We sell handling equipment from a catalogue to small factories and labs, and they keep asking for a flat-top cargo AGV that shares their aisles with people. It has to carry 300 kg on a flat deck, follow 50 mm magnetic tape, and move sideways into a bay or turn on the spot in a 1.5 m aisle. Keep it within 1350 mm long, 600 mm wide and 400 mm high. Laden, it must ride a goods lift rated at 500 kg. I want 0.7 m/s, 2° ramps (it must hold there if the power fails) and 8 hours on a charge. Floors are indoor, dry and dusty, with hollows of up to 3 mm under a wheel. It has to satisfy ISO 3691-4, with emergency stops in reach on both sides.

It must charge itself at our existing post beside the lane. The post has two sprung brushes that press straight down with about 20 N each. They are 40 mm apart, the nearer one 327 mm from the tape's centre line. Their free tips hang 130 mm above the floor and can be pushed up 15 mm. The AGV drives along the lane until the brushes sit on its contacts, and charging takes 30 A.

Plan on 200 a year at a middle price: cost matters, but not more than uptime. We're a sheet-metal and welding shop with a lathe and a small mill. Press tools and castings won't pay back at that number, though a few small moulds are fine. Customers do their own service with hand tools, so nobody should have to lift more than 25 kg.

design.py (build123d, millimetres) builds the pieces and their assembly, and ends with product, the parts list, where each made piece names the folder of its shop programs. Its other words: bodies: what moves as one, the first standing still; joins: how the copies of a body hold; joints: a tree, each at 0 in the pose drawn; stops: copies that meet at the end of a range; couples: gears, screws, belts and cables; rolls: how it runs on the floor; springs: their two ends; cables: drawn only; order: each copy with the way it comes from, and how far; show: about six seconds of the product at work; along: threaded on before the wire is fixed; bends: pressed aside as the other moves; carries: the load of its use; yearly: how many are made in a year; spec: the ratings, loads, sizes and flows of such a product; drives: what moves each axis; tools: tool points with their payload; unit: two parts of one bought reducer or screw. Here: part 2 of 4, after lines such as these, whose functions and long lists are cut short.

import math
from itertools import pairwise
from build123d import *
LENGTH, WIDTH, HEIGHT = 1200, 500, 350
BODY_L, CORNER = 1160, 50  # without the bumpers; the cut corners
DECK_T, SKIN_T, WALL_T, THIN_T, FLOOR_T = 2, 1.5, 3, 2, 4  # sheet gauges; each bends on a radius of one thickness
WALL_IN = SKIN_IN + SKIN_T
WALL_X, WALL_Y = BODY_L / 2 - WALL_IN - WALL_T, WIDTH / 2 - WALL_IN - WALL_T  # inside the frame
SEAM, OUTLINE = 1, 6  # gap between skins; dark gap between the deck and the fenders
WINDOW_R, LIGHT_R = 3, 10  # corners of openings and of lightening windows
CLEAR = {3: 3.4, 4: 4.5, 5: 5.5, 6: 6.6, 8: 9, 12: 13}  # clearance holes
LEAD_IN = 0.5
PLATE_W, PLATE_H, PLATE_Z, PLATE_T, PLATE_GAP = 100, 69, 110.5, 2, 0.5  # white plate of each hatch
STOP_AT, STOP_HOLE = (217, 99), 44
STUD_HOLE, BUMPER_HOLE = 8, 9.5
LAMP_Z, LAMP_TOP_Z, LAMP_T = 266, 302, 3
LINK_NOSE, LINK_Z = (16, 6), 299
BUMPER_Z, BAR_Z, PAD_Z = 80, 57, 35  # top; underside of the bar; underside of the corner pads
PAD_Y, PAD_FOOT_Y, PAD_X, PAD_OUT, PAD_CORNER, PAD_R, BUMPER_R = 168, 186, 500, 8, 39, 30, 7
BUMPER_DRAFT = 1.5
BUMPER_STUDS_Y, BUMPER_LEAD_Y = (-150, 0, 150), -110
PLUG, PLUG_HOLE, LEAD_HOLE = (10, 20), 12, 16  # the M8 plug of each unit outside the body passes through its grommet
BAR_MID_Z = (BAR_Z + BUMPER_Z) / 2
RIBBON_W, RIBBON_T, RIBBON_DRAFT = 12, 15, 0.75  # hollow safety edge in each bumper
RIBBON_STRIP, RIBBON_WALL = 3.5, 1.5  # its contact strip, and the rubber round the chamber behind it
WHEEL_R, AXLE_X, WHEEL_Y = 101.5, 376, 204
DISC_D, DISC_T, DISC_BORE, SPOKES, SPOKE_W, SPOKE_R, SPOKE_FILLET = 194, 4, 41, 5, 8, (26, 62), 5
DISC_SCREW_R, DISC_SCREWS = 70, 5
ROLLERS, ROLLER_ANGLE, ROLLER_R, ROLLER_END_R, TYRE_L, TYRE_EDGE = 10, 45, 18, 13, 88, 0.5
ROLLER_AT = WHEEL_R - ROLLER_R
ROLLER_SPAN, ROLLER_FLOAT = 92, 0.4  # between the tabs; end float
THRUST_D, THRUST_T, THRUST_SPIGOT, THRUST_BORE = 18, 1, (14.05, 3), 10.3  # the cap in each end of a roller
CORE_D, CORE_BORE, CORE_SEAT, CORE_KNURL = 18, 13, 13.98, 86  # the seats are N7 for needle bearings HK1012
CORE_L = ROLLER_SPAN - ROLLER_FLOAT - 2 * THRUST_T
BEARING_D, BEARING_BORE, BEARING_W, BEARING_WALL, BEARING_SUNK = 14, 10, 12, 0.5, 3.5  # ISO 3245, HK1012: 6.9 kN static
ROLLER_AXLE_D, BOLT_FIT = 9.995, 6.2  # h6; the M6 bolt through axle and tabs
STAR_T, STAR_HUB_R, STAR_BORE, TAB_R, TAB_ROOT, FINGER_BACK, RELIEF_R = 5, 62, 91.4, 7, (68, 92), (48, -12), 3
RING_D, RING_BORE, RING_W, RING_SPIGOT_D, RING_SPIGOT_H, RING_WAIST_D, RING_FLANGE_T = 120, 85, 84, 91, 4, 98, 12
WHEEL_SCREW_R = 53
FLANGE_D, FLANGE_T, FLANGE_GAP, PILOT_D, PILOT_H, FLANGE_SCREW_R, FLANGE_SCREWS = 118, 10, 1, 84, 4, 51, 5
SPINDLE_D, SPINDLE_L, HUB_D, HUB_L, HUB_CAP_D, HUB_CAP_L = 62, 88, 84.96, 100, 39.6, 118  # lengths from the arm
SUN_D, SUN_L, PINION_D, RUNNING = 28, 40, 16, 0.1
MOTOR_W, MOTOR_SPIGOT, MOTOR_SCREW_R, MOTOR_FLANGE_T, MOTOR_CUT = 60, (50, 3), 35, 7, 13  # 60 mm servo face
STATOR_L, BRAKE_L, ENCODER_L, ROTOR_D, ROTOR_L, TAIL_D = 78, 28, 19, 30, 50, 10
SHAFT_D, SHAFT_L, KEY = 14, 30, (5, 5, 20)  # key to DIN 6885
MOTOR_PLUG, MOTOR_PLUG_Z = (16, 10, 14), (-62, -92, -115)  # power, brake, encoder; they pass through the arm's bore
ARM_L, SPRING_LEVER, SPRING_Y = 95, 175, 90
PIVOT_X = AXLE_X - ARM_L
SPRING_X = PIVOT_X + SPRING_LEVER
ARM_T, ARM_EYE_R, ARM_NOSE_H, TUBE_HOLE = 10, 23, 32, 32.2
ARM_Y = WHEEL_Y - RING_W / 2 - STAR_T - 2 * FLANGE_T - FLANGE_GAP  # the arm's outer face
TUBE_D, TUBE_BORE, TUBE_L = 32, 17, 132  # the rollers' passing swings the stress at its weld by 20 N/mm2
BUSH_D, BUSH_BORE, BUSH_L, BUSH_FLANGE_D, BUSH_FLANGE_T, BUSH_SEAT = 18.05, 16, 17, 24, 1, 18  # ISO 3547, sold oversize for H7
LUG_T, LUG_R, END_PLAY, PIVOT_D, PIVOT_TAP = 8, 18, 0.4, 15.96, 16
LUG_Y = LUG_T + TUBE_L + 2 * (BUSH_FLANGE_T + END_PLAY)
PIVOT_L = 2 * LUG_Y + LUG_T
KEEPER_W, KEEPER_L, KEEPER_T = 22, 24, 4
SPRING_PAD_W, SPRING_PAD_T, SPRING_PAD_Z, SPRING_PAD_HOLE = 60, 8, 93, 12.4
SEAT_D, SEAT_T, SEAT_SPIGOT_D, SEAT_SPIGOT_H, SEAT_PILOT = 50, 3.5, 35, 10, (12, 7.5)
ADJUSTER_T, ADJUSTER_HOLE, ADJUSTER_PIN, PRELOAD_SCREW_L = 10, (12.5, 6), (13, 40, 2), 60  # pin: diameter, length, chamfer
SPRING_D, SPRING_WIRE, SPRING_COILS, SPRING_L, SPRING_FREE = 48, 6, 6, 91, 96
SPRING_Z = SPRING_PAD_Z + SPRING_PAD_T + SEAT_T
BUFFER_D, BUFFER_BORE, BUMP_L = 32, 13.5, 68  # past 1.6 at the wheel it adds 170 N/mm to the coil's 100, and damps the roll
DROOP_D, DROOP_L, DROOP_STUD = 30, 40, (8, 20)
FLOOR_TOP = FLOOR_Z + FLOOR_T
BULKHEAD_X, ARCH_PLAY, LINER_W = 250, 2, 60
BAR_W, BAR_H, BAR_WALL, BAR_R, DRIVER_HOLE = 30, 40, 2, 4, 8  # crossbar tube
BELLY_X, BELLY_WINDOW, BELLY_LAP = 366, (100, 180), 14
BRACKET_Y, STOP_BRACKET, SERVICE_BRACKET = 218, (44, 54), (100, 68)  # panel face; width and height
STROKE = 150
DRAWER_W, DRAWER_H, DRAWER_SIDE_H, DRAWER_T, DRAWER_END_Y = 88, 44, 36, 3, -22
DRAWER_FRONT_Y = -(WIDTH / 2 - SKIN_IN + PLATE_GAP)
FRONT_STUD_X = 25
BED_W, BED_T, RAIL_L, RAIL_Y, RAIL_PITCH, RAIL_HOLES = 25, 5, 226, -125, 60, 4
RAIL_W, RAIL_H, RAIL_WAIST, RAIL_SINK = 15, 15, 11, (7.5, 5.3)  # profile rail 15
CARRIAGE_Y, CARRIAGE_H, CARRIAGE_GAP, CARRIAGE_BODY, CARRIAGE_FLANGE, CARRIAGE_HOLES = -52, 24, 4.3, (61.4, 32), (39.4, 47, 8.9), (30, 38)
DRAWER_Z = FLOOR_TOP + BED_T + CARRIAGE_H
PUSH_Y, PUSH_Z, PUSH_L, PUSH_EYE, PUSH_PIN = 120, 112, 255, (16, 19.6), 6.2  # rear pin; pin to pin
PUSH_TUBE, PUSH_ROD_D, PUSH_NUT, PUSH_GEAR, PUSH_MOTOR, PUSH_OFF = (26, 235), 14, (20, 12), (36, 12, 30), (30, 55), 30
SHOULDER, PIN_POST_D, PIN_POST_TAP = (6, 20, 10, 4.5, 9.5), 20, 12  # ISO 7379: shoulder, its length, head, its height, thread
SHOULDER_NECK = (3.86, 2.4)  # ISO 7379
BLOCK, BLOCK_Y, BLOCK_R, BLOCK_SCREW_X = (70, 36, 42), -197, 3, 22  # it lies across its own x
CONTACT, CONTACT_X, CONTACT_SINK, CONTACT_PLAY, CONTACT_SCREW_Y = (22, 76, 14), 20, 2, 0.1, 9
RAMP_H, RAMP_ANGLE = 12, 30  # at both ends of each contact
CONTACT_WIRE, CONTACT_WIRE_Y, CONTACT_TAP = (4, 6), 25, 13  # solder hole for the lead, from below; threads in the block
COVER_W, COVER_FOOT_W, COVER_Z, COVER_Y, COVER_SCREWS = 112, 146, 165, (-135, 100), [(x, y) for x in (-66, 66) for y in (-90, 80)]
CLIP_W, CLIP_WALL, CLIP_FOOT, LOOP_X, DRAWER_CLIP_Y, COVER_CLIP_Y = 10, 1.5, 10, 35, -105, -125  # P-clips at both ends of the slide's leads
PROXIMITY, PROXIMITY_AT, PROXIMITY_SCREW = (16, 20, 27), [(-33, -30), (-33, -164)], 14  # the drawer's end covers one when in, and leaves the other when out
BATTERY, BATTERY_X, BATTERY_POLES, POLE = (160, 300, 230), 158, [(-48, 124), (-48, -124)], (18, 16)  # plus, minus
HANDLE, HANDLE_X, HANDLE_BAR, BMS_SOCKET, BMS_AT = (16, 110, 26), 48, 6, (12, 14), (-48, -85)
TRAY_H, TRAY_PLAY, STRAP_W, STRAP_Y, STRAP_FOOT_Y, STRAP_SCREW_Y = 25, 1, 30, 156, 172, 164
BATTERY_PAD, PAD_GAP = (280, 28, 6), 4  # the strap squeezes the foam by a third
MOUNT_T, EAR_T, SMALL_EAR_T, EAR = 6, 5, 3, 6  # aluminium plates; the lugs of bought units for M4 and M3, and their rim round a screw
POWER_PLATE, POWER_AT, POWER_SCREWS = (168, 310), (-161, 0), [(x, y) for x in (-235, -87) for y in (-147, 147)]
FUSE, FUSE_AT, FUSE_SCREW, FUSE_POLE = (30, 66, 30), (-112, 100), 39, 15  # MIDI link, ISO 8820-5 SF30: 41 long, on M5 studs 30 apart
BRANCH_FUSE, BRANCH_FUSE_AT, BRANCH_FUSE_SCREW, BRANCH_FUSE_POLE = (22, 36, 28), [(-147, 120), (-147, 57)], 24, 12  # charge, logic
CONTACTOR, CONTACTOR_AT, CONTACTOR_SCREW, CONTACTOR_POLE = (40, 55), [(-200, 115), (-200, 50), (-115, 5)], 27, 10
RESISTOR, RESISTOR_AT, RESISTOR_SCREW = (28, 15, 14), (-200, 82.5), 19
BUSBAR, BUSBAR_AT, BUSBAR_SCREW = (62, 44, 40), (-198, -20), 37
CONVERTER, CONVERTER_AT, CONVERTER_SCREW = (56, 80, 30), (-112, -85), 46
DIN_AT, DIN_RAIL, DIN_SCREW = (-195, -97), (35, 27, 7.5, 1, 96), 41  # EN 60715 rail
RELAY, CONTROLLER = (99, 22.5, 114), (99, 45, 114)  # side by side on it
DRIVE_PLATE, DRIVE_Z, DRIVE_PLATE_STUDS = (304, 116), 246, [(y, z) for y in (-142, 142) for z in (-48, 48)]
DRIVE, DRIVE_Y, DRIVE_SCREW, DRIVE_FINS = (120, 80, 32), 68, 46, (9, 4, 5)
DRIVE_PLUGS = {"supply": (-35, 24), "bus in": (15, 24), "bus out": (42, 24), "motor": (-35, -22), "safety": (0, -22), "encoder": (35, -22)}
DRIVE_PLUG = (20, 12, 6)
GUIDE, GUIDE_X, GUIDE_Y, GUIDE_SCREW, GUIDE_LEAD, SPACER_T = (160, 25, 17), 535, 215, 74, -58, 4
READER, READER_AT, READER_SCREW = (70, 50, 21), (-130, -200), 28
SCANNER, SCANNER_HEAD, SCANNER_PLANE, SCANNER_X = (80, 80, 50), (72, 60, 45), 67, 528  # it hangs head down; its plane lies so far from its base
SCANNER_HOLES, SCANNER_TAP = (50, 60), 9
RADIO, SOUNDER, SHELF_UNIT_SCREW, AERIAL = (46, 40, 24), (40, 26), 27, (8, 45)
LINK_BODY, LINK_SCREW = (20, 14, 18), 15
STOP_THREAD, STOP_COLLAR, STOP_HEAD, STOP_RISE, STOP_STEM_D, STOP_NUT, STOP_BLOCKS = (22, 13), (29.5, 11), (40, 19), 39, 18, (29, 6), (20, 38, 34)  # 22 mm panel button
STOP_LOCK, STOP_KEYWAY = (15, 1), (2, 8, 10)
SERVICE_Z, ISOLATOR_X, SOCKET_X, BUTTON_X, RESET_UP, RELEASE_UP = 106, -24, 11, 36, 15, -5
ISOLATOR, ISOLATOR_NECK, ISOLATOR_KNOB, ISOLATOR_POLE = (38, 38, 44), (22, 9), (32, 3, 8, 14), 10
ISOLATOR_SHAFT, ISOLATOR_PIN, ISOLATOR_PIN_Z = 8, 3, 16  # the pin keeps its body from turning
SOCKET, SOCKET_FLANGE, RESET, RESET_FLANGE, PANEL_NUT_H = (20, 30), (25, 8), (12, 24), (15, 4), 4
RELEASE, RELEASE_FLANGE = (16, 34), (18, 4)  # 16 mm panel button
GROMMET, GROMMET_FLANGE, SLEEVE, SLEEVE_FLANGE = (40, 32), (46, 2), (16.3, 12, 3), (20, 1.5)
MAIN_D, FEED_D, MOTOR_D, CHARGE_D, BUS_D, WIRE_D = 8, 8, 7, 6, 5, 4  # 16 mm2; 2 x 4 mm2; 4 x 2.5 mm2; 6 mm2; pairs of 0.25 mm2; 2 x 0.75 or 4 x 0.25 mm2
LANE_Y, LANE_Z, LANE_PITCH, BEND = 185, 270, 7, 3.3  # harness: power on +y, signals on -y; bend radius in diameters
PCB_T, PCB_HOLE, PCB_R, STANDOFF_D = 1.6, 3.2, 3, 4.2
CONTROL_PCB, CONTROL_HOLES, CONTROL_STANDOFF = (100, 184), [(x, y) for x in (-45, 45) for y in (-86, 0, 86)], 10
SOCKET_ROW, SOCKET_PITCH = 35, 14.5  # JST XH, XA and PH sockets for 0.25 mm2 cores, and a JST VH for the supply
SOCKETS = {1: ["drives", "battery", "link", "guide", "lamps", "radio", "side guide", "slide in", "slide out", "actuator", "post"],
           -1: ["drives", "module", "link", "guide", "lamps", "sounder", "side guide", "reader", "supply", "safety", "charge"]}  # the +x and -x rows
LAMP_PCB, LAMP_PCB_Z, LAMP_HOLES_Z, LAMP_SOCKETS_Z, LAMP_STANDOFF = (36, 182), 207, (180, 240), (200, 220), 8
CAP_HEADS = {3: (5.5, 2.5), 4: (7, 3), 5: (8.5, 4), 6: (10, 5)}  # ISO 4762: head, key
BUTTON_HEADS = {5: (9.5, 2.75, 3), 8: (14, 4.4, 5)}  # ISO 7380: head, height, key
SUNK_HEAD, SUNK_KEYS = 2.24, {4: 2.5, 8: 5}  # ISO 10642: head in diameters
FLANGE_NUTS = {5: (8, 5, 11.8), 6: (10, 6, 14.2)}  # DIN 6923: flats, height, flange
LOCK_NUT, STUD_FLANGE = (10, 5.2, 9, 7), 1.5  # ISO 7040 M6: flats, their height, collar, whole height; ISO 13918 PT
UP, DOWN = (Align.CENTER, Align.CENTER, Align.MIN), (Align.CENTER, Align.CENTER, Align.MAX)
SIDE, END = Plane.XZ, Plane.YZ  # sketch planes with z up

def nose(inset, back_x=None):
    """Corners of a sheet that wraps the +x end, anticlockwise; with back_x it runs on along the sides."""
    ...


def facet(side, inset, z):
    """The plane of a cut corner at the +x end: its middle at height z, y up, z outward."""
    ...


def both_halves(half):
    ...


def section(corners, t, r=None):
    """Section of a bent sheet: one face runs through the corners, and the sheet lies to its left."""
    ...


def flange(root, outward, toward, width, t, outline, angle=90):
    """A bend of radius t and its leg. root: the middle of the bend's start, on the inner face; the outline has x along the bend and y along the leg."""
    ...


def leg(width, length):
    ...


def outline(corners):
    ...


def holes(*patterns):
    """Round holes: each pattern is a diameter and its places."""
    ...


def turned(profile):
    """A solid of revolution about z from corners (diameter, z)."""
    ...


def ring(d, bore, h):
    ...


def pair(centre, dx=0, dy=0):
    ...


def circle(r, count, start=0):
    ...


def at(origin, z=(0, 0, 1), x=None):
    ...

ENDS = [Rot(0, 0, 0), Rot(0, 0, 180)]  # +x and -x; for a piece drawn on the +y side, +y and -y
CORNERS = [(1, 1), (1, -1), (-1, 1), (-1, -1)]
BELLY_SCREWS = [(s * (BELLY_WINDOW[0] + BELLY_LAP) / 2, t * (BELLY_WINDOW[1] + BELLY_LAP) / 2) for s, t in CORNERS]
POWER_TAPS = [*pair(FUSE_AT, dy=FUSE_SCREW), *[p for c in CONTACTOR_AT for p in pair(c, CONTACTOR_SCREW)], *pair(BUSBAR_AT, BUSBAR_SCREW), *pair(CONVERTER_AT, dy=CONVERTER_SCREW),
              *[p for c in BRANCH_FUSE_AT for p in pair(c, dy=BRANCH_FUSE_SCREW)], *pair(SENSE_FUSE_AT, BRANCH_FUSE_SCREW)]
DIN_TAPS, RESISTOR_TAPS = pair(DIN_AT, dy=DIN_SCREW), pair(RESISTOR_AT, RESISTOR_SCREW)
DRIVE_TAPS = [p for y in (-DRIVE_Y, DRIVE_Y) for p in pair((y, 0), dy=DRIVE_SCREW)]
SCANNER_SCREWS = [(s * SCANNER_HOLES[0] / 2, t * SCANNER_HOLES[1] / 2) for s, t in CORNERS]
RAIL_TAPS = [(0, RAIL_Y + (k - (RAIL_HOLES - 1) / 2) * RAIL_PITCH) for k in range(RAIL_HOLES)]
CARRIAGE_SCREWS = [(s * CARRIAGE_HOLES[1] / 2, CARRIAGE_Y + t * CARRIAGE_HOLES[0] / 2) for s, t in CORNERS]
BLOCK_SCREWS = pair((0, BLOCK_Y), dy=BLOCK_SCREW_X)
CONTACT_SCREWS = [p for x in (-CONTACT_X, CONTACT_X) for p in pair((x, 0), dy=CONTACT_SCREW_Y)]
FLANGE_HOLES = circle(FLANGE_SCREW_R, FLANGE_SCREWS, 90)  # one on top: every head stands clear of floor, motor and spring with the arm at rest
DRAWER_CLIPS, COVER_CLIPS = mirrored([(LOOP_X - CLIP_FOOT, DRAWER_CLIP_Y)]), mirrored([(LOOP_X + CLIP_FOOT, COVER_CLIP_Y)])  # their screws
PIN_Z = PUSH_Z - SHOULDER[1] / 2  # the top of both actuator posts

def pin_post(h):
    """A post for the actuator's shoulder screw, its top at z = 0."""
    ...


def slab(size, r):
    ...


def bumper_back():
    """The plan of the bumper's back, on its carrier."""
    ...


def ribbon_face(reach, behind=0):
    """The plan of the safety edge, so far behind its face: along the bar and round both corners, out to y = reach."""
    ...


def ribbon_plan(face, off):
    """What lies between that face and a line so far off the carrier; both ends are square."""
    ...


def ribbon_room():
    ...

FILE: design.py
def make_bumper():
    """Integral-skin polyurethane foam: a bar and two corner pads, pulled along x."""
    draft, wide = math.tan(math.radians(BUMPER_DRAFT)), WIDTH / 2 + PAD_OUT
    deep = LENGTH / 2 - PAD_X
    half = [(LENGTH / 2, wide - PAD_CORNER), (LENGTH / 2 - PAD_CORNER, wide - (deep - PAD_CORNER) * draft), (PAD_X, wide)]
    back = bumper_back()
    with BuildPart() as part:
        with BuildSketch(Plane.XY.offset(PAD_Z - BUMPER_R)) as sketch:
            Polygon(*[(x, -y) for x, y in half[::-1]], *half, align=None)
            fillet([v for v in sketch.vertices() if v.X > PAD_X], PAD_R)
        extrude(amount=BUMPER_Z - PAD_Z + 2 * BUMPER_R)
        with BuildSketch(SIDE):
            lean = deep * draft / 2
            Polygon((PAD_X, PAD_Z - lean), (LENGTH / 2, PAD_Z + lean), (LENGTH / 2, BUMPER_Z - lean), (PAD_X, BUMPER_Z), align=None)
        extrude(amount=WIDTH, both=True, mode=Mode.INTERSECT)
        rims = [e for f in part.faces().filter_by(lambda f: abs(f.normal_at().Z) > 0.9) for e in f.edges() if e.center().X > PAD_X + SEAM]
        fillet(rims, BUMPER_R)
        with BuildSketch(END.offset(PAD_X)):
            Polygon(*both_halves([(PAD_FOOT_Y + PAD_FOOT_Y - PAD_Y, 2 * PAD_Z - BAR_Z), (PAD_Y, BAR_Z)]), align=None)
        extrude(amount=2 * deep, dir=(1, 0, draft / 2), mode=Mode.SUBTRACT)
        fillet(part.edges().filter_by(Axis.Y).sort_by_distance((LENGTH / 2, 0, BAR_Z))[0], BUMPER_R)
        with BuildSketch():
            Polygon(*[(x, -y) for x, y in back[::-1]], *back, align=None)
        extrude(amount=HEIGHT, mode=Mode.SUBTRACT)
        add(ribbon_room(), mode=Mode.SUBTRACT)
    return part.part


def make_bumper_carrier():
    with BuildPart() as part:
        with BuildSketch(Plane.XY.offset(BAR_Z + SEAM)):
            add(section(nose(WALL_IN - THIN_T), THIN_T))
        extrude(amount=BUMPER_Z - BAR_Z - 2 * SEAM)
        with BuildSketch(END.offset(WALL_X)):
            add(holes((PLUG_HOLE, [(BUMPER_LEAD_Y, BAR_MID_Z)])))
        extrude(amount=CORNER, mode=Mode.SUBTRACT)
    return part.part


# ================================================================ mecanum wheel: z points out of the vehicle
def ring_profile():
    h, top = RING_W / 2, RING_W / 2 + RING_SPIGOT_H
    half = [(RING_D, h - LEAD_IN), (RING_D - 2 * LEAD_IN, h), (RING_SPIGOT_D, h), (RING_SPIGOT_D, top - LEAD_IN), (RING_SPIGOT_D - 2 * LEAD_IN, top),
            (RING_BORE + 2 * LEAD_IN, top), (RING_BORE, top - LEAD_IN)]
    return half + [(d, -z) for d, z in half[::-1]]


def make_wheel_ring():
    with BuildPart() as part:
        add(turned(ring_profile()))
        with Locations((0, 0, RING_FLANGE_T - RING_W / 2)):
            add(ring(RING_D + SEAM, RING_WAIST_D, RING_W - 2 * RING_FLANGE_T), mode=Mode.SUBTRACT)
        with PolarLocations(WHEEL_SCREW_R, SPOKES):
            Hole(CLEAR[6] / 2)
    return part.part


def make_right_star():
    """A side plate with a tab for each roller; turned over, it serves on the wheel's other side."""
    a = math.radians(ROLLER_ANGLE)
    heel = ROLLER_SPAN / 2 / math.cos(a) - RING_W / 2 * math.tan(a)  # where the tab's face meets the plate's
    setback = STAR_T * math.tan(a / 2)
    reach = (RING_W / 2 - ROLLER_SPAN / 2 * math.sin(a)) / math.cos(a) - setback  # from the bend to the roller's axis
    (inner, outer), root = TAB_ROOT, heel - setback
    middle, half = (inner + outer) / 2, (outer - inner) / 2
    eye = Vector(middle - ROLLER_AT, reach)  # the tab's x runs toward the wheel's axis
    flank = lambda s: eye + (v := Vector(s * half, 0) - eye).normalized().rotate(Axis.Z, s * math.degrees(math.acos(TAB_R / v.length))) * TAB_R
    with BuildSketch() as tab:
        Polygon((-half, 0), (half, 0), flank(1), flank(-1), align=None)
        with Locations(eye):
            Circle(TAB_R)
            Circle(BOLT_FIT / 2, mode=Mode.SUBTRACT)
    with BuildPart() as part:
        with BuildSketch(Plane.XY.offset(RING_W / 2)):
            Circle(STAR_HUB_R)
            with PolarLocations(0, ROLLERS):
                Polygon(FINGER_BACK, (outer, 0), (outer, root), (FINGER_BACK[0], root), align=None)
                with Locations((inner - RELIEF_R, root + RELIEF_R)):
                    SlotCenterToCenter(2 * RELIEF_R, 2 * RELIEF_R, rotation=90, mode=Mode.SUBTRACT)
            add(holes((STAR_BORE, [(0, 0)]), (CLEAR[6], circle(WHEEL_SCREW_R, SPOKES)), (4, circle(DISC_SCREW_R, DISC_SCREWS))), mode=Mode.SUBTRACT)
        extrude(amount=STAR_T)
        with PolarLocations(0, ROLLERS):
            add(flange((middle, root, RING_W / 2), (0, 1, 0), (0, 0, -1), 2 * half, STAR_T, tab.sketch, ROLLER_ANGLE))
    return part.part


def make_left_star():
    with BuildPart() as part:
        add(make_right_star())
        mirror(about=Plane.XZ, mode=Mode.REPLACE)
    return part.part


def make_guard_disc():
    with BuildSketch() as gaps:
        Circle(SPOKE_R[1])
        Circle(SPOKE_R[0], mode=Mode.SUBTRACT)
        with PolarLocations(0, SPOKES, start_angle=180 / SPOKES):
            Rectangle(DISC_D, SPOKE_W, align=(Align.MIN, Align.CENTER), mode=Mode.SUBTRACT)
        fillet(gaps.vertices().filter_by(lambda v: abs(v.Y) > SEAM), SPOKE_FILLET)
    with BuildPart() as part:
        with BuildSketch():
            Circle(DISC_D / 2)
            Circle(DISC_BORE / 2, mode=Mode.SUBTRACT)
            add(gaps.sketch, mode=Mode.SUBTRACT)
        extrude(amount=DISC_T)
        with Locations(*[(x, y, DISC_T) for x, y in circle(DISC_SCREW_R, DISC_SCREWS)]):
            CounterSinkHole(CLEAR[4] / 2, 4 * SUNK_HEAD / 2, counter_sink_angle=90)
    return part.part


def core_profile():
    """A tube with a bored seat in each end; it is knurled and primed under the whole tyre."""
    h, lead, seat = CORE_L / 2, LEAD_IN * 0.6, CORE_L / 2 - BEARING_SUNK - BEARING_W
    half = [(CORE_D, h), (CORE_SEAT + 2 * lead, h), (CORE_SEAT, h - lead), (CORE_SEAT, seat), (CORE_BORE, seat)]
    return half + [(d, -z) for d, z in half[::-1]]


def make_roller_core():
    return turned(core_profile())


def make_roller_tyre():
    """The barrel's arc keeps the wheel's outline round within 0.12."""
    h, tread, end = TYRE_L / 2, TYRE_L / 2 - TYRE_EDGE, ROLLER_END_R - TYRE_EDGE
    with BuildPart() as part:
        with BuildSketch(Plane.XZ):
            with BuildLine():
                ThreePointArc((ROLLER_END_R, -tread), (ROLLER_R, 0), (ROLLER_END_R, tread))
                Polyline((ROLLER_END_R, tread), (end, h), (CORE_D / 2, h), (CORE_D / 2, -h), (end, -h), (ROLLER_END_R, -tread))
            make_face()
        revolve(axis=Axis.Z)
    return part.part


def tapped_shaft(profile, thread, deep):
    """A turned shaft with a tapped hole in each end; the profile runs from its top to its middle."""
    h = profile[0][1]
    with BuildPart() as part:
        add(turned([(0, h), *profile, *[(d, -z) for d, z in profile[::-1]], (0, -h)]))
        with Locations(at((0, 0, h)), at((0, 0, -h), (0, 0, -1))):
            Hole(thread / 2, deep)
    return part.part


def axle_profile():
    """A hardened sleeve, the needles' raceway; its bolt clamps it between two tabs."""
    h, lead = ROLLER_SPAN / 2, LEAD_IN * 0.6
    half = [(BOLT_FIT + 2 * lead, h), (ROLLER_AXLE_D - 2 * lead, h), (ROLLER_AXLE_D, h - lead)]
    return [(BOLT_FIT, h - lead), *half, *[(d, -z) for d, z in half[::-1]], (BOLT_FIT, lead - h)]


def make_roller_axle():
    return turned(axle_profile())


def make_roller_cap():
    """Pressed into the core's end at z = 0, it takes the thrust and keeps dust from the needles."""
    (d, long), lead = THRUST_SPIGOT, LEAD_IN * 0.6
    return turned([(THRUST_BORE, THRUST_T), (THRUST_D, THRUST_T), (THRUST_D, 0), (d, 0), (d, lead - long), (d - 2 * lead, -long), (THRUST_BORE, -long)])


# ================================================================ suspension
def make_arm_plate():
    """The pivot is its origin, and the wheel's axis lies along x from it."""
    lean = math.asin((FLANGE_D / 2 - ARM_EYE_R) / ARM_L)
    eye, hub = [(x - r * math.sin(lean), r * math.cos(lean)) for x, r in ((0, ARM_EYE_R), (ARM_L, FLANGE_D / 2))]
    tip = (SPRING_LEVER + SPRING_PAD_W / 2, ARM_NOSE_H / 2)
    half = [eye, hub, (ARM_L + FLANGE_D / 4, FLANGE_D / 2 * math.sin(math.radians(60))), tip]
    with BuildPart() as part:
        with BuildSketch():
            Circle(ARM_EYE_R)
            with Locations((ARM_L, 0)):
                Circle(FLANGE_D / 2)
            Polygon(*[(x, -y) for x, y in half], *half[::-1], align=None)
            Circle(TUBE_HOLE / 2, mode=Mode.SUBTRACT)
            with Locations((ARM_L, 0)):
                add(holes((PILOT_D, [(0, 0)]), (CLEAR[6], FLANGE_HOLES)), mode=Mode.SUBTRACT)
        extrude(amount=ARM_T / 2, both=True)
    return part.part


def tube_profile():
    """Reamed right through, so that its two bushes lie in line."""
    h = TUBE_L / 2
    half = [(TUBE_D, h), (BUSH_SEAT + 2 * LEAD_IN, h), (BUSH_SEAT, h - LEAD_IN)]
    return half + [(d, -z) for d, z in half[::-1]]


def make_pivot_tube():
    return turned(tube_profile())


def pivot_profile():
    return [(PIVOT_D - 2 * LEAD_IN, PIVOT_L / 2), (PIVOT_D, PIVOT_L / 2 - LEAD_IN)]


def make_pivot_shaft():
    return tapped_shaft(pivot_profile(), 8, PIVOT_TAP)


def make_pivot_keeper():
    """Screwed to the shaft's end and to the lug, it keeps the shaft from turning and wandering."""
    with BuildPart() as part:
        with BuildSketch():
            SlotCenterPoint((0, -KEEPER_L / 2), (0, 0), KEEPER_W)
            add(holes((CLEAR[8], [(0, 0)]), (CLEAR[5], [(0, -KEEPER_L)])), mode=Mode.SUBTRACT)
        extrude(amount=KEEPER_T)
    return part.part


def make_spring_pad():
    with BuildPart() as part:
        with BuildSketch():
            Circle(SPRING_PAD_W / 2)
            Rectangle(SPRING_PAD_W, ARM_Y - ARM_T - SPRING_Y, align=(Align.CENTER, Align.MIN))
            Circle(SPRING_PAD_HOLE / 2, mode=Mode.SUBTRACT)
        extrude(amount=SPRING_PAD_T)
    return part.part


def seat_profile():
    """The spring stands on z = 0."""
    foot = -SEAT_T - SEAT_PILOT[1]
    return [(0, SEAT_SPIGOT_H), (SEAT_SPIGOT_D - 4 * LEAD_IN, SEAT_SPIGOT_H), (SEAT_SPIGOT_D, SEAT_SPIGOT_H - 2 * LEAD_IN), (SEAT_SPIGOT_D, 0), (SEAT_D, 0), (SEAT_D, -SEAT_T),
            (SEAT_PILOT[0], -SEAT_T), (SEAT_PILOT[0], foot + LEAD_IN), (SEAT_PILOT[0] - 2 * LEAD_IN, foot), (0, foot)]


def make_spring_seat():
    return turned(seat_profile())


def adjuster_profile():
    (pin, long, edge), (hole, deep) = ADJUSTER_PIN, ADJUSTER_HOLE
    tip = SEAT_SPIGOT_H + long
    return [(0, tip), (pin - 2 * edge, tip), (pin, tip - edge), (pin, SEAT_SPIGOT_H), *seat_profile()[1:5], (SEAT_D, LEAD_IN - ADJUSTER_T), (SEAT_D - 2 * LEAD_IN, -ADJUSTER_T),
            (hole + 2 * LEAD_IN, -ADJUSTER_T), (hole, LEAD_IN - ADJUSTER_T), (hole, deep - ADJUSTER_T), (0, deep - ADJUSTER_T)]


def make_spring_adjuster():
    """The upper seat, which the preload screw pushes down; its pin guides the bump buffer and ends the travel."""
    return turned(adjuster_profile())


def make_spring():
    return ring(SPRING_D, SPRING_D - 2 * SPRING_WIRE, SPRING_L)


# ================================================================ charging slide
def make_drawer():
    w, front, high = DRAWER_W - 4 * DRAWER_T, DRAWER_FRONT_Y + 2 * DRAWER_T, DRAWER_H - 2 * DRAWER_T
    long = DRAWER_END_Y - front - DRAWER_T
    with BuildSketch() as face:
        add(leg(w - 2 * DRAWER_T, high))
        add(holes((STUD_HOLE, pair((0, PLATE_Z - DRAWER_Z - 2 * DRAWER_T), FRONT_STUD_X))), mode=Mode.SUBTRACT)
    with BuildPart() as part:
        with BuildSketch():
            with Locations((0, front)):
                add(leg(w, DRAWER_END_Y - front))
            add(holes((CLEAR[5], CARRIAGE_SCREWS), (3, DRAWER_CLIPS)), mode=Mode.SUBTRACT)
        extrude(amount=DRAWER_T)
        with Locations(*[at((x, y, 0), (0, 0, -1)) for x, y in BLOCK_SCREWS]):
            CounterSinkHole(CLEAR[4] / 2, 4 * SUNK_HEAD / 2, counter_sink_angle=90)
        for s in (-1, 1):
            add(flange((s * w / 2, DRAWER_END_Y - long / 2, DRAWER_T), (s, 0, 0), (0, 0, 1), long, DRAWER_T, leg(long, DRAWER_SIDE_H - 2 * DRAWER_T)))
        add(flange((0, front, DRAWER_T), (0, -1, 0), (0, 0, 1), w - 2 * DRAWER_T, DRAWER_T, face.sketch))
    return part.part


def make_drawer_post():
    return pin_post(PIN_Z - DRAWER_Z - DRAWER_T)


def make_contact_block():
    with BuildPart() as part:
        add(slab(BLOCK, BLOCK_R))
        with BuildSketch(Plane.XY.offset(BLOCK[2])):
            with Locations(*pair((0, 0), CONTACT_X)):
                Rectangle(CONTACT[0] + 2 * CONTACT_PLAY, CONTACT[1])
        extrude(amount=-CONTACT_SINK, mode=Mode.SUBTRACT)
        with Locations(*[at((x, y, 0), (0, 0, -1)) for x, y in pair((0, 0), BLOCK_SCREW_X)]):
            Hole(4 / 2, CONTACT_TAP)
        with Locations(*[(x, y, BLOCK[2] - CONTACT_SINK) for x, y in CONTACT_SCREWS]):
            Hole(4 / 2, CONTACT_TAP)
    return part.part


def contact_profile():
    """Its side view: a brush climbs either ramp, however the vehicle is loaded."""
    toe, high = CONTACT[1] / 2, CONTACT[2]
    return both_halves([(toe, 0), (toe, high - RAMP_H), (toe - RAMP_H / math.tan(math.radians(RAMP_ANGLE)), high)])


def make_contact():
    with BuildPart() as part:
        with BuildSketch(END):
            Polygon(*contact_profile(), align=None)
        extrude(amount=CONTACT[0] / 2, both=True)
        with Locations(*[(x, y, CONTACT[2]) for x, y in pair((0, 0), dy=CONTACT_SCREW_Y)]):
            CounterSinkHole(CLEAR[4] / 2, 4 * SUNK_HEAD / 2, counter_sink_angle=90)
        with Locations(at((0, CONTACT_WIRE_Y, 0), (0, 0, -1))):
            Hole(CONTACT_WIRE[0] / 2, CONTACT_WIRE[1])
    return part.part


def hat(half_top, half_foot, high):
    """Section of a sheet that bridges something and stands on two feet."""
    return section([(half_foot, THIN_T), (half_top, THIN_T), (half_top, high), (-half_top, high), (-half_top, THIN_T), (-half_foot, THIN_T)], THIN_T)


def make_slide_cover():
    with BuildPart() as part:
        with BuildSketch(SIDE.offset(-COVER_Y[1])):
            add(hat(COVER_W / 2, COVER_FOOT_W / 2, COVER_Z - FLOOR_TOP))
        extrude(amount=COVER_Y[1] - COVER_Y[0])
        with BuildSketch():
            add(holes((CLEAR[4], COVER_SCREWS), (STANDOFF_D, CONTROL_HOLES + COVER_CLIPS)))
        extrude(amount=COVER_Z, mode=Mode.SUBTRACT)
    return part.part


# ================================================================ plates and boards
def make_battery_strap():
    with BuildPart() as part:
        with BuildSketch(END):
            add(hat(STRAP_Y, STRAP_FOOT_Y, BATTERY[2] + 2 * THIN_T + PAD_GAP))
        extrude(amount=STRAP_W / 2, both=True)
        with Locations(*pair((0, 0), dy=STRAP_SCREW_Y)):
            Hole(CLEAR[4] / 2)
    return part.part


def make_battery_pad():
    return slab(BATTERY_PAD, WINDOW_R)


def drilled_plate(size, t, r, *patterns, centre=(0, 0)):
    with BuildPart() as part:
        with BuildSketch():
            with Locations(centre):
                RectangleRounded(*size, r)
            add(holes(*patterns), mode=Mode.SUBTRACT)
        extrude(amount=t)
    return part.part


def make_power_plate():
    return drilled_plate(POWER_PLATE, MOUNT_T, WINDOW_R, (CLEAR[4], POWER_SCREWS), (4, POWER_TAPS + DIN_TAPS), (3, RESISTOR_TAPS), centre=POWER_AT)


def make_drive_plate():
    return drilled_plate(DRIVE_PLATE, MOUNT_T, WINDOW_R, (STUD_HOLE, DRIVE_PLATE_STUDS), (4, DRIVE_TAPS))


def make_belly_cover():
    return drilled_plate([v + 2 * BELLY_LAP for v in BELLY_WINDOW], THIN_T, WINDOW_R, (CLEAR[4], BELLY_SCREWS))


def make_guide_spacer():
    """Keeps a guide bar off the steel floor."""
    return drilled_plate(GUIDE[:2], SPACER_T, WINDOW_R, (CLEAR[5], pair((0, 0), GUIDE_SCREW)), (PLUG_HOLE, [(GUIDE_LEAD, 0)]))


def make_control_board():
    return drilled_plate(CONTROL_PCB, PCB_T, PCB_R, (PCB_HOLE, CONTROL_HOLES))


def make_lamp_board():
    return drilled_plate(LAMP_PCB, PCB_T, PCB_R, (PCB_HOLE, [(0, z - LAMP_PCB_Z) for z in LAMP_HOLES_Z]))


def socket_at(row, name):
    """Where a socket stands on the control board."""
    return row * SOCKET_ROW, (SOCKETS[row].index(name) - (len(SOCKETS[-1]) - 1) / 2) * SOCKET_PITCH


# ================================================================ bought: wheel drive; z points out of the vehicle
def make_reducer_carrier():
    """The fixed part of the hub reducer; it lies on the arm at z = 0. It comes off outward, and its motor with it, through the arm's bore."""
    with BuildPart() as part:
        Cylinder(FLANGE_D / 2, FLANGE_T, align=UP)
        Cylinder((PILOT_D - RUNNING / 2) / 2, PILOT_H, align=DOWN)
        chamfer(part.edges().group_by(Axis.Z)[0], LEAD_IN)
        Cylinder(SPINDLE_D / 2, SPINDLE_L, align=UP)
        Hole((SUN_D + RUNNING) / 2)
        with Locations(*FLANGE_HOLES):
            Hole(6 / 2)
        with Locations(at((0, 0, -PILOT_H), (0, 0, -1))):
            Hole((MOTOR_SPIGOT[0] + RUNNING / 2) / 2, MOTOR_SPIGOT[1] + LEAD_IN)
            with Locations(*circle(MOTOR_SCREW_R, 4, 45)):
                Hole(5 / 2, PILOT_H + FLANGE_T - 2)
    return part.part


def make_reducer_hub():
    """The ring gear's housing, which turns on the main bearings and carries the wheel."""
    base = FLANGE_T + FLANGE_GAP
    with BuildPart() as part:
        add(turned([(SPINDLE_D + RUNNING, base), (RING_D, base), (RING_D, base + FLANGE_T), (HUB_D, base + FLANGE_T), (HUB_D, HUB_L - 2), (HUB_D - 4, HUB_L), (HUB_CAP_D, HUB_L),
                    (HUB_CAP_D, HUB_CAP_L - 2), (HUB_CAP_D - 4, HUB_CAP_L), (0, HUB_CAP_L), (0, SPINDLE_L + RUNNING), (SPINDLE_D + RUNNING, SPINDLE_L + RUNNING)]))
        with Locations(*circle(WHEEL_SCREW_R, SPOKES)):
            Hole(6 / 2)
    return part.part


def key_shape():
    with BuildPart() as part:
        with BuildSketch(END.offset(SHAFT_D / 2 - KEY[1] * 0.6)):
            with Locations((0, SHAFT_L - KEY[2] / 2 - 2)):
                SlotOverall(KEY[2], KEY[0], rotation=90)
        extrude(amount=KEY[1])
    return part.part


def make_reducer_sun():
    with BuildPart() as part:
        Cylinder(SUN_D / 2, SUN_L, align=UP)
        Cylinder(PINION_D / 2, SPINDLE_L - LEAD_IN, align=UP)
        Cylinder((SHAFT_D + RUNNING / 5) / 2, SHAFT_L - PILOT_H, align=UP, mode=Mode.SUBTRACT)
        Box(SHAFT_D / 2 + KEY[1] / 2, KEY[0] + RUNNING / 5, SHAFT_L - PILOT_H, align=(Align.MIN, Align.CENTER, Align.MIN), mode=Mode.SUBTRACT)
    return part.part

def motor_section(top, length, plug_z, bore):
    """A length of the motor's body, with its corners cut away for the screws and a socket on top."""
    with BuildPart() as part:
        with BuildSketch(Plane.XY.offset(top)) as sketch:
            Rectangle(MOTOR_W, MOTOR_W)
            with Locations(*[(s * MOTOR_W / 2, t * MOTOR_W / 2) for s, t in CORNERS]):
                RectangleRounded(2 * MOTOR_CUT, 2 * MOTOR_CUT, MOTOR_CUT / 2, mode=Mode.SUBTRACT)
            Circle(bore / 2, mode=Mode.SUBTRACT)
        extrude(amount=-length)
        with Locations((0, (MOTOR_W + MOTOR_PLUG[1]) / 2, plug_z)):
            Box(*MOTOR_PLUG)
    return part.part


def make_motor_stator():
    with BuildPart() as part:
        add(motor_section(0, STATOR_L, MOTOR_PLUG_Z[0], TAIL_D + RUNNING))
        with BuildSketch():
            RectangleRounded(MOTOR_W, MOTOR_W, WINDOW_R)
            add(holes((CLEAR[5], circle(MOTOR_SCREW_R, 4, 45))), mode=Mode.SUBTRACT)
        extrude(amount=-MOTOR_FLANGE_T)
        Cylinder(MOTOR_SPIGOT[0] / 2, MOTOR_SPIGOT[1], align=UP)
        Hole((SHAFT_D + RUNNING) / 2, STATOR_L / 2)
        with Locations((0, 0, -STATOR_L / 2)):
            Cylinder(ROTOR_D / 2 + LEAD_IN, ROTOR_L + 2 * RUNNING, mode=Mode.SUBTRACT)
    return part.part


def make_motor_brake():
    return motor_section(-STATOR_L, BRAKE_L, MOTOR_PLUG_Z[1], TAIL_D + RUNNING)


def make_motor_encoder():
    with BuildPart() as part:
        add(motor_section(-STATOR_L - BRAKE_L, ENCODER_L, MOTOR_PLUG_Z[2], TAIL_D + RUNNING))
        with Locations((0, 0, -STATOR_L - BRAKE_L - ENCODER_L)):
            Cylinder(TAIL_D, ENCODER_L / 4, align=UP)
    return part.part


def make_motor_rotor():
    with BuildPart() as part:
        Cylinder(SHAFT_D / 2, SHAFT_L, align=UP)
        chamfer(part.edges().group_by(Axis.Z)[-1], LEAD_IN)
        Cylinder(SHAFT_D / 2, STATOR_L / 2, align=DOWN)
        Cylinder(TAIL_D / 2, STATOR_L + BRAKE_L + ENCODER_L / 2, align=DOWN)
        with Locations((0, 0, -STATOR_L / 2)):
            Cylinder(ROTOR_D / 2, ROTOR_L)
        add(key_shape())
    return part.part


def make_bearing_inner():
    with BuildPart() as part:
        with Locations((0, 0, BEARING_W / 2)):
            Cylinder(BEARING_D / 2 - BEARING_WALL - RUNNING / 4, BEARING_W - 2 * (BEARING_WALL + RUNNING))
        Hole(BEARING_BORE / 2)
    return part.part


def make_bearing_outer():
    """The drawn cup; its lips keep the cage in."""
    with BuildPart() as part:
        add(ring(BEARING_D, BEARING_BORE + 2 * BEARING_WALL, BEARING_W))
        with Locations((0, 0, BEARING_W / 2)):
            Cylinder(BEARING_D / 2 - BEARING_WALL, BEARING_W - 2 * BEARING_WALL, mode=Mode.SUBTRACT)
    return part.part


def make_pivot_bush():
    return turned([(BUSH_BORE, BUSH_FLANGE_T), (BUSH_BORE, BUSH_FLANGE_T - BUSH_L), (BUSH_D, BUSH_FLANGE_T - BUSH_L), (BUSH_D, 0), (BUSH_FLANGE_D, 0), (BUSH_FLANGE_D, BUSH_FLANGE_T)])


def make_bump_buffer():
    return ring(BUFFER_D, BUFFER_BORE, BUMP_L)


def make_droop_buffer():
    with BuildPart() as part:
        Cylinder(DROOP_D / 2, DROOP_L, align=UP)
        Cylinder(DROOP_STUD[0] / 2, DROOP_STUD[1], align=DOWN)
        chamfer(part.edges().group_by(Axis.Z)[0], LEAD_IN)
    return part.part


# ================================================================ bought: slide
def rail_section(play):
    w, waist = RAIL_W / 2 + play, RAIL_WAIST / 2 + play
    return outline(both_halves([(w, 0), (w, RAIL_H * 0.45), (waist, RAIL_H * 0.58), (waist, RAIL_H * 0.68), (w, RAIL_H * 0.8), (w, RAIL_H + play)]))


def make_rail():
    with BuildPart() as part:
        with BuildSketch(SIDE.offset(-RAIL_Y)):
            add(rail_section(0))
        extrude(amount=RAIL_L / 2, both=True)
        with Locations(*[(x, y, RAIL_H) for x, y in RAIL_TAPS]):
            CounterBoreHole(CLEAR[4] / 2, RAIL_SINK[0] / 2, RAIL_SINK[1])
    return part.part


def make_carriage():
    with BuildPart() as part:
        with Locations((0, CARRIAGE_Y, CARRIAGE_H)):
            Box(CARRIAGE_BODY[1], CARRIAGE_BODY[0], CARRIAGE_H - CARRIAGE_GAP, align=DOWN)
            Box(CARRIAGE_FLANGE[1], CARRIAGE_FLANGE[0], CARRIAGE_FLANGE[2], align=DOWN)
        with BuildSketch(SIDE):
            add(rail_section(RUNNING))
        extrude(amount=RAIL_L, mode=Mode.SUBTRACT)
        with Locations(*[(x, y, CARRIAGE_H) for x, y in CARRIAGE_SCREWS]):
            Hole(5 / 2, CARRIAGE_FLANGE[2])
    return part.part


def actuator_eye(z):
    with BuildPart() as part:
        with BuildSketch(SIDE):
            with Locations((0, z)):
                RectangleRounded(PUSH_EYE[0], 2 * PUSH_GEAR[1], PUSH_EYE[0] / 4)
                Circle(PUSH_PIN / 2, mode=Mode.SUBTRACT)
        extrude(amount=PUSH_EYE[1] / 2, both=True)
    return part.part


def make_actuator_housing():
    """Its rear pin is the origin, and the rod points to +z."""
    base = PUSH_GEAR[1] + PUSH_GEAR[2]
    with BuildPart() as part:
        with BuildSketch(Plane.XY.offset(PUSH_GEAR[1])):
            with Locations((-PUSH_OFF / 2, 0)):
                SlotCenterToCenter(PUSH_OFF, PUSH_GEAR[0])
        extrude(amount=PUSH_GEAR[2])
        add(actuator_eye(0))
        with Locations((-PUSH_OFF, 0, base)):
            Cylinder(PUSH_MOTOR[0] / 2, PUSH_MOTOR[1], align=UP)
        with Locations((0, 0, base)):
            Cylinder(PUSH_TUBE[0] / 2, PUSH_TUBE[1] - base, align=UP)
            Cylinder(PUSH_NUT[0] / 2 + RUNNING, PUSH_NUT[1] + STROKE, align=UP, mode=Mode.SUBTRACT)
            Cylinder(PUSH_ROD_D / 2 + RUNNING, PUSH_L, align=UP, mode=Mode.SUBTRACT)
    return part.part


def make_actuator_rod():
    base = PUSH_GEAR[1] + PUSH_GEAR[2]
    with BuildPart() as part:
        with Locations((0, 0, base)):
            Cylinder(PUSH_NUT[0] / 2, PUSH_NUT[1], align=UP)
            Cylinder(PUSH_ROD_D / 2, PUSH_L - base - PUSH_EYE[0] / 2, align=UP)
        add(actuator_eye(PUSH_L))
    return part.part


# ================================================================ bought: electrics
def cased_unit(size, screws, thread=4):
    """A box on z = 0 with a lug for each of its two screws."""
    with BuildPart() as part:
        add(slab(size, WINDOW_R))
        chamfer(part.edges().group_by(Axis.Z)[-1], 2 * LEAD_IN)
        add(lugs(screws, thread))
    return part.part


def lugs(screws, thread=4):
    with BuildPart() as part:
        with BuildSketch():
            SlotCenterPoint((0, 0), screws[1], 2 * EAR)
            add(holes((CLEAR[thread], screws)), mode=Mode.SUBTRACT)
        extrude(amount=EAR_T if thread > 3 else SMALL_EAR_T)
    return part.part


def make_battery():
    """Steel case with two shrouded poles, the socket of its management board and two lifting handles."""
    with BuildPart() as part:
        add(slab(BATTERY, 2 * WINDOW_R))
        chamfer(part.edges().group_by(Axis.Z)[0] + part.edges().group_by(Axis.Z)[-1], WINDOW_R)
        with Locations(*[(x, y, BATTERY[2]) for x, y in BATTERY_POLES]):
            Box(POLE[0], POLE[0], POLE[1], align=UP)
        with Locations((*BMS_AT, BATTERY[2])):
            Box(BMS_SOCKET[0], BMS_SOCKET[0], BMS_SOCKET[1], align=UP)
        with Locations(*[(x, y, BATTERY[2]) for x, y in pair((0, 0), HANDLE_X)]):
            Box(*HANDLE, align=UP)
            Box(HANDLE[0], HANDLE[1] - 2 * HANDLE_BAR, HANDLE[2] - HANDLE_BAR, align=UP, mode=Mode.SUBTRACT)
    return part.part


def make_fuse():
    return cased_unit(FUSE, pair((0, 0), dy=FUSE_SCREW))


def make_branch_fuse():
    return cased_unit(BRANCH_FUSE, pair((0, 0), dy=BRANCH_FUSE_SCREW))


def make_contactor():
    with BuildPart() as part:
        Cylinder(CONTACTOR[0] / 2, CONTACTOR[1] - EAR, align=UP)
        with Locations(*pair((0, 0), CONTACTOR_POLE)):
            Cylinder(EAR, CONTACTOR[1], align=UP)
        add(lugs(pair((0, 0), CONTACTOR_SCREW)))
    return part.part


def make_precharge_resistor():
    return cased_unit(RESISTOR, pair((0, 0), RESISTOR_SCREW), 3)


def make_busbar():
    return cased_unit(BUSBAR, pair((0, 0), BUSBAR_SCREW))


def make_converter():
    return cased_unit(CONVERTER, pair((0, 0), dy=CONVERTER_SCREW))


def din_section():
    wide, web, high, t, _ = DIN_RAIL
    return outline(both_halves([(web / 2, 0), (web / 2, high - t), (wide / 2, high - t), (wide / 2, high), (web / 2 - t, high), (web / 2 - t, t)]))


def make_din_rail():
    with BuildPart() as part:
        with BuildSketch(SIDE):
            add(din_section())
        extrude(amount=DIN_RAIL[4] / 2, both=True)
        with Locations(*pair((0, 0), dy=DIN_SCREW)):
            Hole(CLEAR[4] / 2)
    return part.part


def din_unit(size):
    wide, web, high, t, _ = DIN_RAIL
    with BuildPart() as part:
        with Locations((0, 0, high / 2)):
            Box(*size, align=UP)
        chamfer(part.edges().filter_by(Axis.Y).group_by(Axis.Z)[-1], WINDOW_R)
        with BuildSketch(SIDE):  # its foot hooks behind the rail's lips
            Polygon(*both_halves([(web / 2 + t, 0), (web / 2 + t, high - t), (wide / 2, high - t), (wide / 2, high)]), align=None)
        extrude(amount=size[1], both=True, mode=Mode.SUBTRACT)
    return part.part


def make_safety_relay():
    return din_unit(RELAY)


def make_safety_controller():
    return din_unit(CONTROLLER)


def make_servo_drive():
    with BuildPart() as part:
        add(cased_unit(DRIVE, pair((0, 0), dy=DRIVE_SCREW)))
        with Locations((0, 0, DRIVE[2])):
            with GridLocations(DRIVE[0] / (DRIVE_FINS[0] + 1), 0, DRIVE_FINS[0], 1):
                Box(DRIVE_FINS[1], DRIVE[1] / 4, DRIVE_FINS[2], align=DOWN, mode=Mode.SUBTRACT)
            with Locations(*DRIVE_PLUGS.values()):
                Box(*DRIVE_PLUG, align=UP)
    return part.part


def floor_sensor(size, r, screw_x, plug_x):
    """A potted unit under the floor, with its plug on top."""
    with BuildPart() as part:
        add(drilled_plate(size[:2], size[2], r, (CLEAR[4], pair((0, 0), screw_x))))
        with Locations((plug_x, 0, size[2])):
            Cylinder(PLUG[0] / 2, PLUG[1], align=UP)
    return part.part


def make_guide_bar():
    return floor_sensor(GUIDE, WINDOW_R, GUIDE_SCREW, GUIDE_LEAD)


def make_tag_reader():
    return floor_sensor(READER, EAR, READER_SCREW, 0)


def make_scanner():
    """Its base lies on z = 0."""
    root, tip, high = SCANNER_HEAD
    with BuildPart() as part:
        add(slab(SCANNER, EAR))
        with Locations((0, 0, SCANNER[2])):
            Cone(root / 2, tip / 2, high, align=UP)
        with Locations(*[at((x, y, 0), (0, 0, -1)) for x, y in SCANNER_SCREWS]):
            Hole(5 / 2, SCANNER_TAP)
    return part.part


def make_radio():
    with BuildPart() as part:
        add(cased_unit(RADIO, pair((0, 0), dy=SHELF_UNIT_SCREW), 3))
        with Locations((RADIO[0] / 2 - EAR, 0)):
            Cylinder(AERIAL[0] / 2, AERIAL[1], align=UP)
    return part.part


def make_sounder():
    with BuildPart() as part:
        Cylinder(SOUNDER[0] / 2, SOUNDER[1], align=UP)
        fillet(part.edges().group_by(Axis.Z)[-1], WINDOW_R)
        add(lugs(pair((0, 0), dy=SHELF_UNIT_SCREW), 3))
    return part.part


def make_optical_link():
    """It lies on the wall at z = 0, and its nose looks out along -z."""
    with BuildPart() as part:
        add(cased_unit(LINK_BODY, pair((0, 0), LINK_SCREW), 3))
        with BuildSketch():
            RectangleRounded(*LINK_NOSE, SEAM)
        extrude(amount=-(WALL_T + SKIN_T + LAMP_T))
    return part.part


def make_proximity_switch():
    return cased_unit(PROXIMITY, pair((0, 0), dy=PROXIMITY_SCREW), 3)


def make_ribbon_switch():
    """Its contact strip trips first, and the chamber behind it gives the overtravel."""
    with BuildPart() as part:
        with BuildSketch(Plane.XY.offset(BAR_MID_Z)):
            add(ribbon_plan(ribbon_face(WIDTH / 2), 0))
        extrude(amount=RIBBON_W / 2, both=True)
        with BuildSketch(Plane.XY.offset(BAR_MID_Z)):
            add(ribbon_plan(ribbon_face(WIDTH / 2 + SEAM, RIBBON_STRIP), RIBBON_WALL))
        extrude(amount=RIBBON_W / 2 - RIBBON_WALL, both=True, mode=Mode.SUBTRACT)
        with Locations(at((SKIN_X + THIN_T, BUMPER_LEAD_Y, BAR_MID_Z), (-1, 0, 0))):
            Cylinder(PLUG[0] / 2, PLUG[1], align=UP)
    return part.part


def make_stop_body():
    with BuildPart() as part:
        Cylinder(STOP_COLLAR[0] / 2, STOP_COLLAR[1], align=UP)
        Cylinder(STOP_THREAD[0] / 2, STOP_THREAD[1], align=DOWN)
        with Locations((0, 0, STOP_COLLAR[1])):
            Hole(STOP_STEM_D / 2 + RUNNING, EAR)
    return part.part


def make_stop_head():
    """A key in its lock lets it out again."""
    with BuildPart() as part:
        with Locations((0, 0, STOP_RISE)):
            Cylinder(STOP_HEAD[0] / 2, STOP_HEAD[1], align=DOWN)
            fillet(part.edges().group_by(Axis.Z)[-1], EAR)
            Cylinder(STOP_STEM_D / 2, STOP_RISE - STOP_COLLAR[1] + SEAM, align=DOWN)
            Hole(STOP_LOCK[0] / 2, STOP_LOCK[1])
            Box(*STOP_KEYWAY, align=DOWN, mode=Mode.SUBTRACT)
    return part.part


def make_ring_nut():
    d, h = STOP_NUT
    with BuildPart() as part:
        with BuildSketch(Plane.XY.offset(-THIN_T)):
            Circle(d / 2)
            add(holes((STOP_THREAD[0], [(0, 0)]), (d / 10, circle(d / 2, 12))), mode=Mode.SUBTRACT)
        extrude(amount=-h)
    return part.part


def make_stop_contacts():
    with BuildPart() as part:
        with Locations((0, 0, -STOP_THREAD[1])):
            Box(STOP_COLLAR[0], STOP_COLLAR[0], STOP_NUT[1], align=DOWN)
            Box(*STOP_BLOCKS, align=DOWN)
    return part.part


def make_isolator():
    with BuildPart() as part:
        with Locations((0, 0, -THIN_T)):
            Box(*ISOLATOR, align=DOWN)
            fillet(part.edges().filter_by(Axis.Z), EAR)
            Cylinder(ISOLATOR_NECK[0] / 2, ISOLATOR_NECK[1] + THIN_T, align=UP)
            with Locations((0, ISOLATOR_PIN_Z)):
                Cylinder(ISOLATOR_PIN / 2, THIN_T - LEAD_IN, align=UP)
        Cylinder((ISOLATOR_SHAFT + RUNNING) / 2, ISOLATOR_NECK[1], align=UP, mode=Mode.SUBTRACT)
    return part.part


def make_isolator_knob():
    d, h, grip_w, grip_h = ISOLATOR_KNOB
    with BuildPart() as part:
        with Locations((0, 0, ISOLATOR_NECK[1] + RUNNING)):
            Cylinder(d / 2, h, align=UP)
            add(slab((grip_w, d - THIN_T, grip_h), WINDOW_R))
            Cylinder(ISOLATOR_SHAFT / 2, ISOLATOR_NECK[1], align=DOWN)
    return part.part


def panel_part(body, collar):
    with BuildPart() as part:
        Cylinder(collar[0] / 2, collar[1], align=UP)
        chamfer(part.edges().group_by(Axis.Z)[-1], LEAD_IN)
        Cylinder(body[0] / 2, body[1], align=DOWN)
    return part.part


def make_charge_socket():
    with BuildPart() as part:
        add(panel_part(SOCKET, SOCKET_FLANGE))
        with Locations(*[(x, y, SOCKET_FLANGE[1]) for x, y in circle(SOCKET[0] / 4, 3)]):
            Hole(CONTACT_WIRE[0] / 2, SOCKET_FLANGE[1])
    return part.part


def make_reset_button():
    return panel_part(RESET, RESET_FLANGE)


def make_release_button():
    return panel_part(RELEASE, RELEASE_FLANGE)


def make_grommet():
    (hole, bore), (d, t) = GROMMET, GROMMET_FLANGE
    return turned([(bore, -t), (d, -t), (d, 0), (hole, 0), (hole, WALL_T), (d, WALL_T), (d, WALL_T + t), (bore, WALL_T + t)])


def make_lead_sleeve():
    """Pushed into a lead's hole from inside the body; its flange stands on z = 0."""
    (d, bore, length), (collar, t) = SLEEVE, SLEEVE_FLANGE
    return turned([(bore, -length), (d - 2 * LEAD_IN, -length), (d, LEAD_IN - length), (d, 0), (collar, 0), (collar, t), (bore, t)])


def make_lead_clip():
    """Its screw stands at the origin, and the lead runs along y."""
    r = CHARGE_D / 2 + CLIP_WALL
    with BuildPart() as part:
        with BuildSketch(SIDE):
            with Locations((-CLIP_W / 2, 0)):
                Rectangle(CLIP_W / 2 + CLIP_FOOT, 2 * CLIP_WALL, align=Align.MIN)
            with Locations((CLIP_FOOT, r)):
                Circle(r)
                Circle(CHARGE_D / 2, mode=Mode.SUBTRACT)
        extrude(amount=CLIP_W / 2, both=True)
        Hole(CLEAR[3] / 2)
    return part.part


# ================================================================ bought: fasteners
def screw(head, d, length, key, top):
    """A head's corners (diameter, z), on a shank that points to -z, with a hexagon socket."""
    with BuildPart() as part:
        add(turned([(0, -length), (d - 2 * LEAD_IN, -length), (d, LEAD_IN - length), *head, (0, top)]))
        with BuildSketch(Plane.XY.offset(top)):
            RegularPolygon(key / 2, 6, major_radius=False)
        extrude(amount=-0.4 * d, mode=Mode.SUBTRACT)
    return part.part


def make_cap_screw(d, length):
    head, key = CAP_HEADS[d]
    return screw([(d, 0), (head, 0), (head, 0.9 * d), (head - 0.2 * d, d)], d, length, key, d)


def make_button_screw(d, length):
    head, high, key = BUTTON_HEADS[d]
    return screw([(d, 0), (head, 0), (head, 0.15 * high), (0.85 * head, 0.6 * high), (0.45 * head, high)], d, length, key, high)


def make_sunk_screw(d, length):
    return screw([(d, d * (1 - SUNK_HEAD) / 2), (d * SUNK_HEAD, 0)], d, length, SUNK_KEYS[d], 0)


def make_set_screw(d, length):
    return screw([(d, -LEAD_IN), (d - 2 * LEAD_IN, 0)], d, length, d / 2, 0)


def make_shoulder_screw():
    """The shoulder stands on z = 0."""
    (d, length, head, high, thread), (neck, neck_l) = SHOULDER, SHOULDER_NECK
    corners = [(5, -neck_l), (neck, -neck_l), (neck, 0), (d, 0), (d, length), (head, length), (head, length + high - LEAD_IN), (head - 2 * LEAD_IN, length + high)]
    return screw(corners, 5, thread, CAP_HEADS[4][1], length + high)


def hex_nut(d, flats, high):
    with BuildPart() as part:
        with BuildSketch():
            RegularPolygon(flats / 2, 6, major_radius=False)
            Circle(d / 2, mode=Mode.SUBTRACT)
        extrude(amount=high)
    return part.part


def make_lock_nut():
    flats, high, collar, whole = LOCK_NUT
    with BuildPart() as part:
        add(hex_nut(6, flats, high))
        add(ring(collar, 6, whole))
    return part.part


def make_flange_nut(d):
    flats, high, collar = FLANGE_NUTS[d]
    with BuildPart() as part:
        add(hex_nut(d, flats, high))
        add(ring(collar, d, high / 5))
    return part.part


def make_weld_stud(d, length):
    return turned([(0, 0), (d + STUD_FLANGE, 0), (d + STUD_FLANGE, 1), (d, 1), (d, length - LEAD_IN), (d - 2 * LEAD_IN, length), (0, length)])


def round_bar(d, length):
    with BuildPart() as part:
        Cylinder(d / 2, length, align=UP)
    return part.part


# ================================================================ where the copies stand
def sideways(s, x, y, z):
    """On side s: z points outward, y up."""
    return at((x, s * y, z), (0, s, 0), (-s, 0, 0))


def lengthways(s, y):
    """A flat side piece whose x runs toward end s."""
    return at((0, y, 0), (0, -s, 0), (s, 0, 0))


def endways(x):
    """On both end faces: z points outward, y up."""
    return [e * END.offset(x).location for e in ENDS]


def on(places, points, z=0):
    return [p * Pos(u, v, z) for p in places for u, v in points]


def moved(places, step):
    return [p * step for p in places]


HERE, FLIP = [Location()], Rot(180, 0, 0)
SKIN_X, SKIN_Y = BODY_L / 2 - WALL_IN, WIDTH / 2 - WALL_IN  # the skins' backs
AXLES = [sideways(t, s * AXLE_X, ARM_Y, WHEEL_R) for s, t in CORNERS]
MOTORS = moved(AXLES, Pos(0, 0, -PILOT_H))
WHEELS = moved(AXLES, Pos(0, 0, WHEEL_Y - ARM_Y))
HANDS = [s * t for s, t in CORNERS]  # like hands on the diagonals
ROLLERS_AT = [w * Rot(0, 0, k * 360 / ROLLERS) * Pos(ROLLER_AT, 0, 0) * Rot(-hand * ROLLER_ANGLE, 0, 0) for w, hand in zip(WHEELS, HANDS) for k in range(ROLLERS)]
ROLLER_ENDS = [r * e for r in ROLLERS_AT for e in (Location(), FLIP)]
TUBES = [sideways(t, s * PIVOT_X, LUG_Y / 2, WHEEL_R) for s, t in CORNERS]
KEEPERS = [sideways(1, s * PIVOT_X, PIVOT_L / 2, WHEEL_R) for s in (1, -1)]
SPRINGS = [Pos(s * SPRING_X, t * SPRING_Y, SPRING_Z) for s, t in CORNERS]
FACETS = [e * facet(side, WALL_IN, 0).location for e in ENDS for side in (1, -1)]
STOPS = [sideways(t, s * STOP_AT[0], BRACKET_Y, STOP_AT[1]) for s, t in CORNERS]
SERVICE = sideways(1, 0, BRACKET_Y, SERVICE_Z)
DRIVE_PLATES = on(endways(BULKHEAD_X + WALL_T), [(0, DRIVE_Z)])
DRIVE_STUDS = on(DRIVE_PLATES, DRIVE_PLATE_STUDS)
HANGERS = [at((x, y, LANE_Z), (s, 0, 0), (0, s, 0)) for x, y, s in ((BAR_W / 2, LANE_Y, 1), (SPRING_X - BAR_W / 2, -LANE_Y, -1), (BAR_W / 2 - SPRING_X, -LANE_Y, 1))]
CLIP_STANDOFFS = moved(on(HERE, COVER_CLIPS, COVER_Z), FLIP)
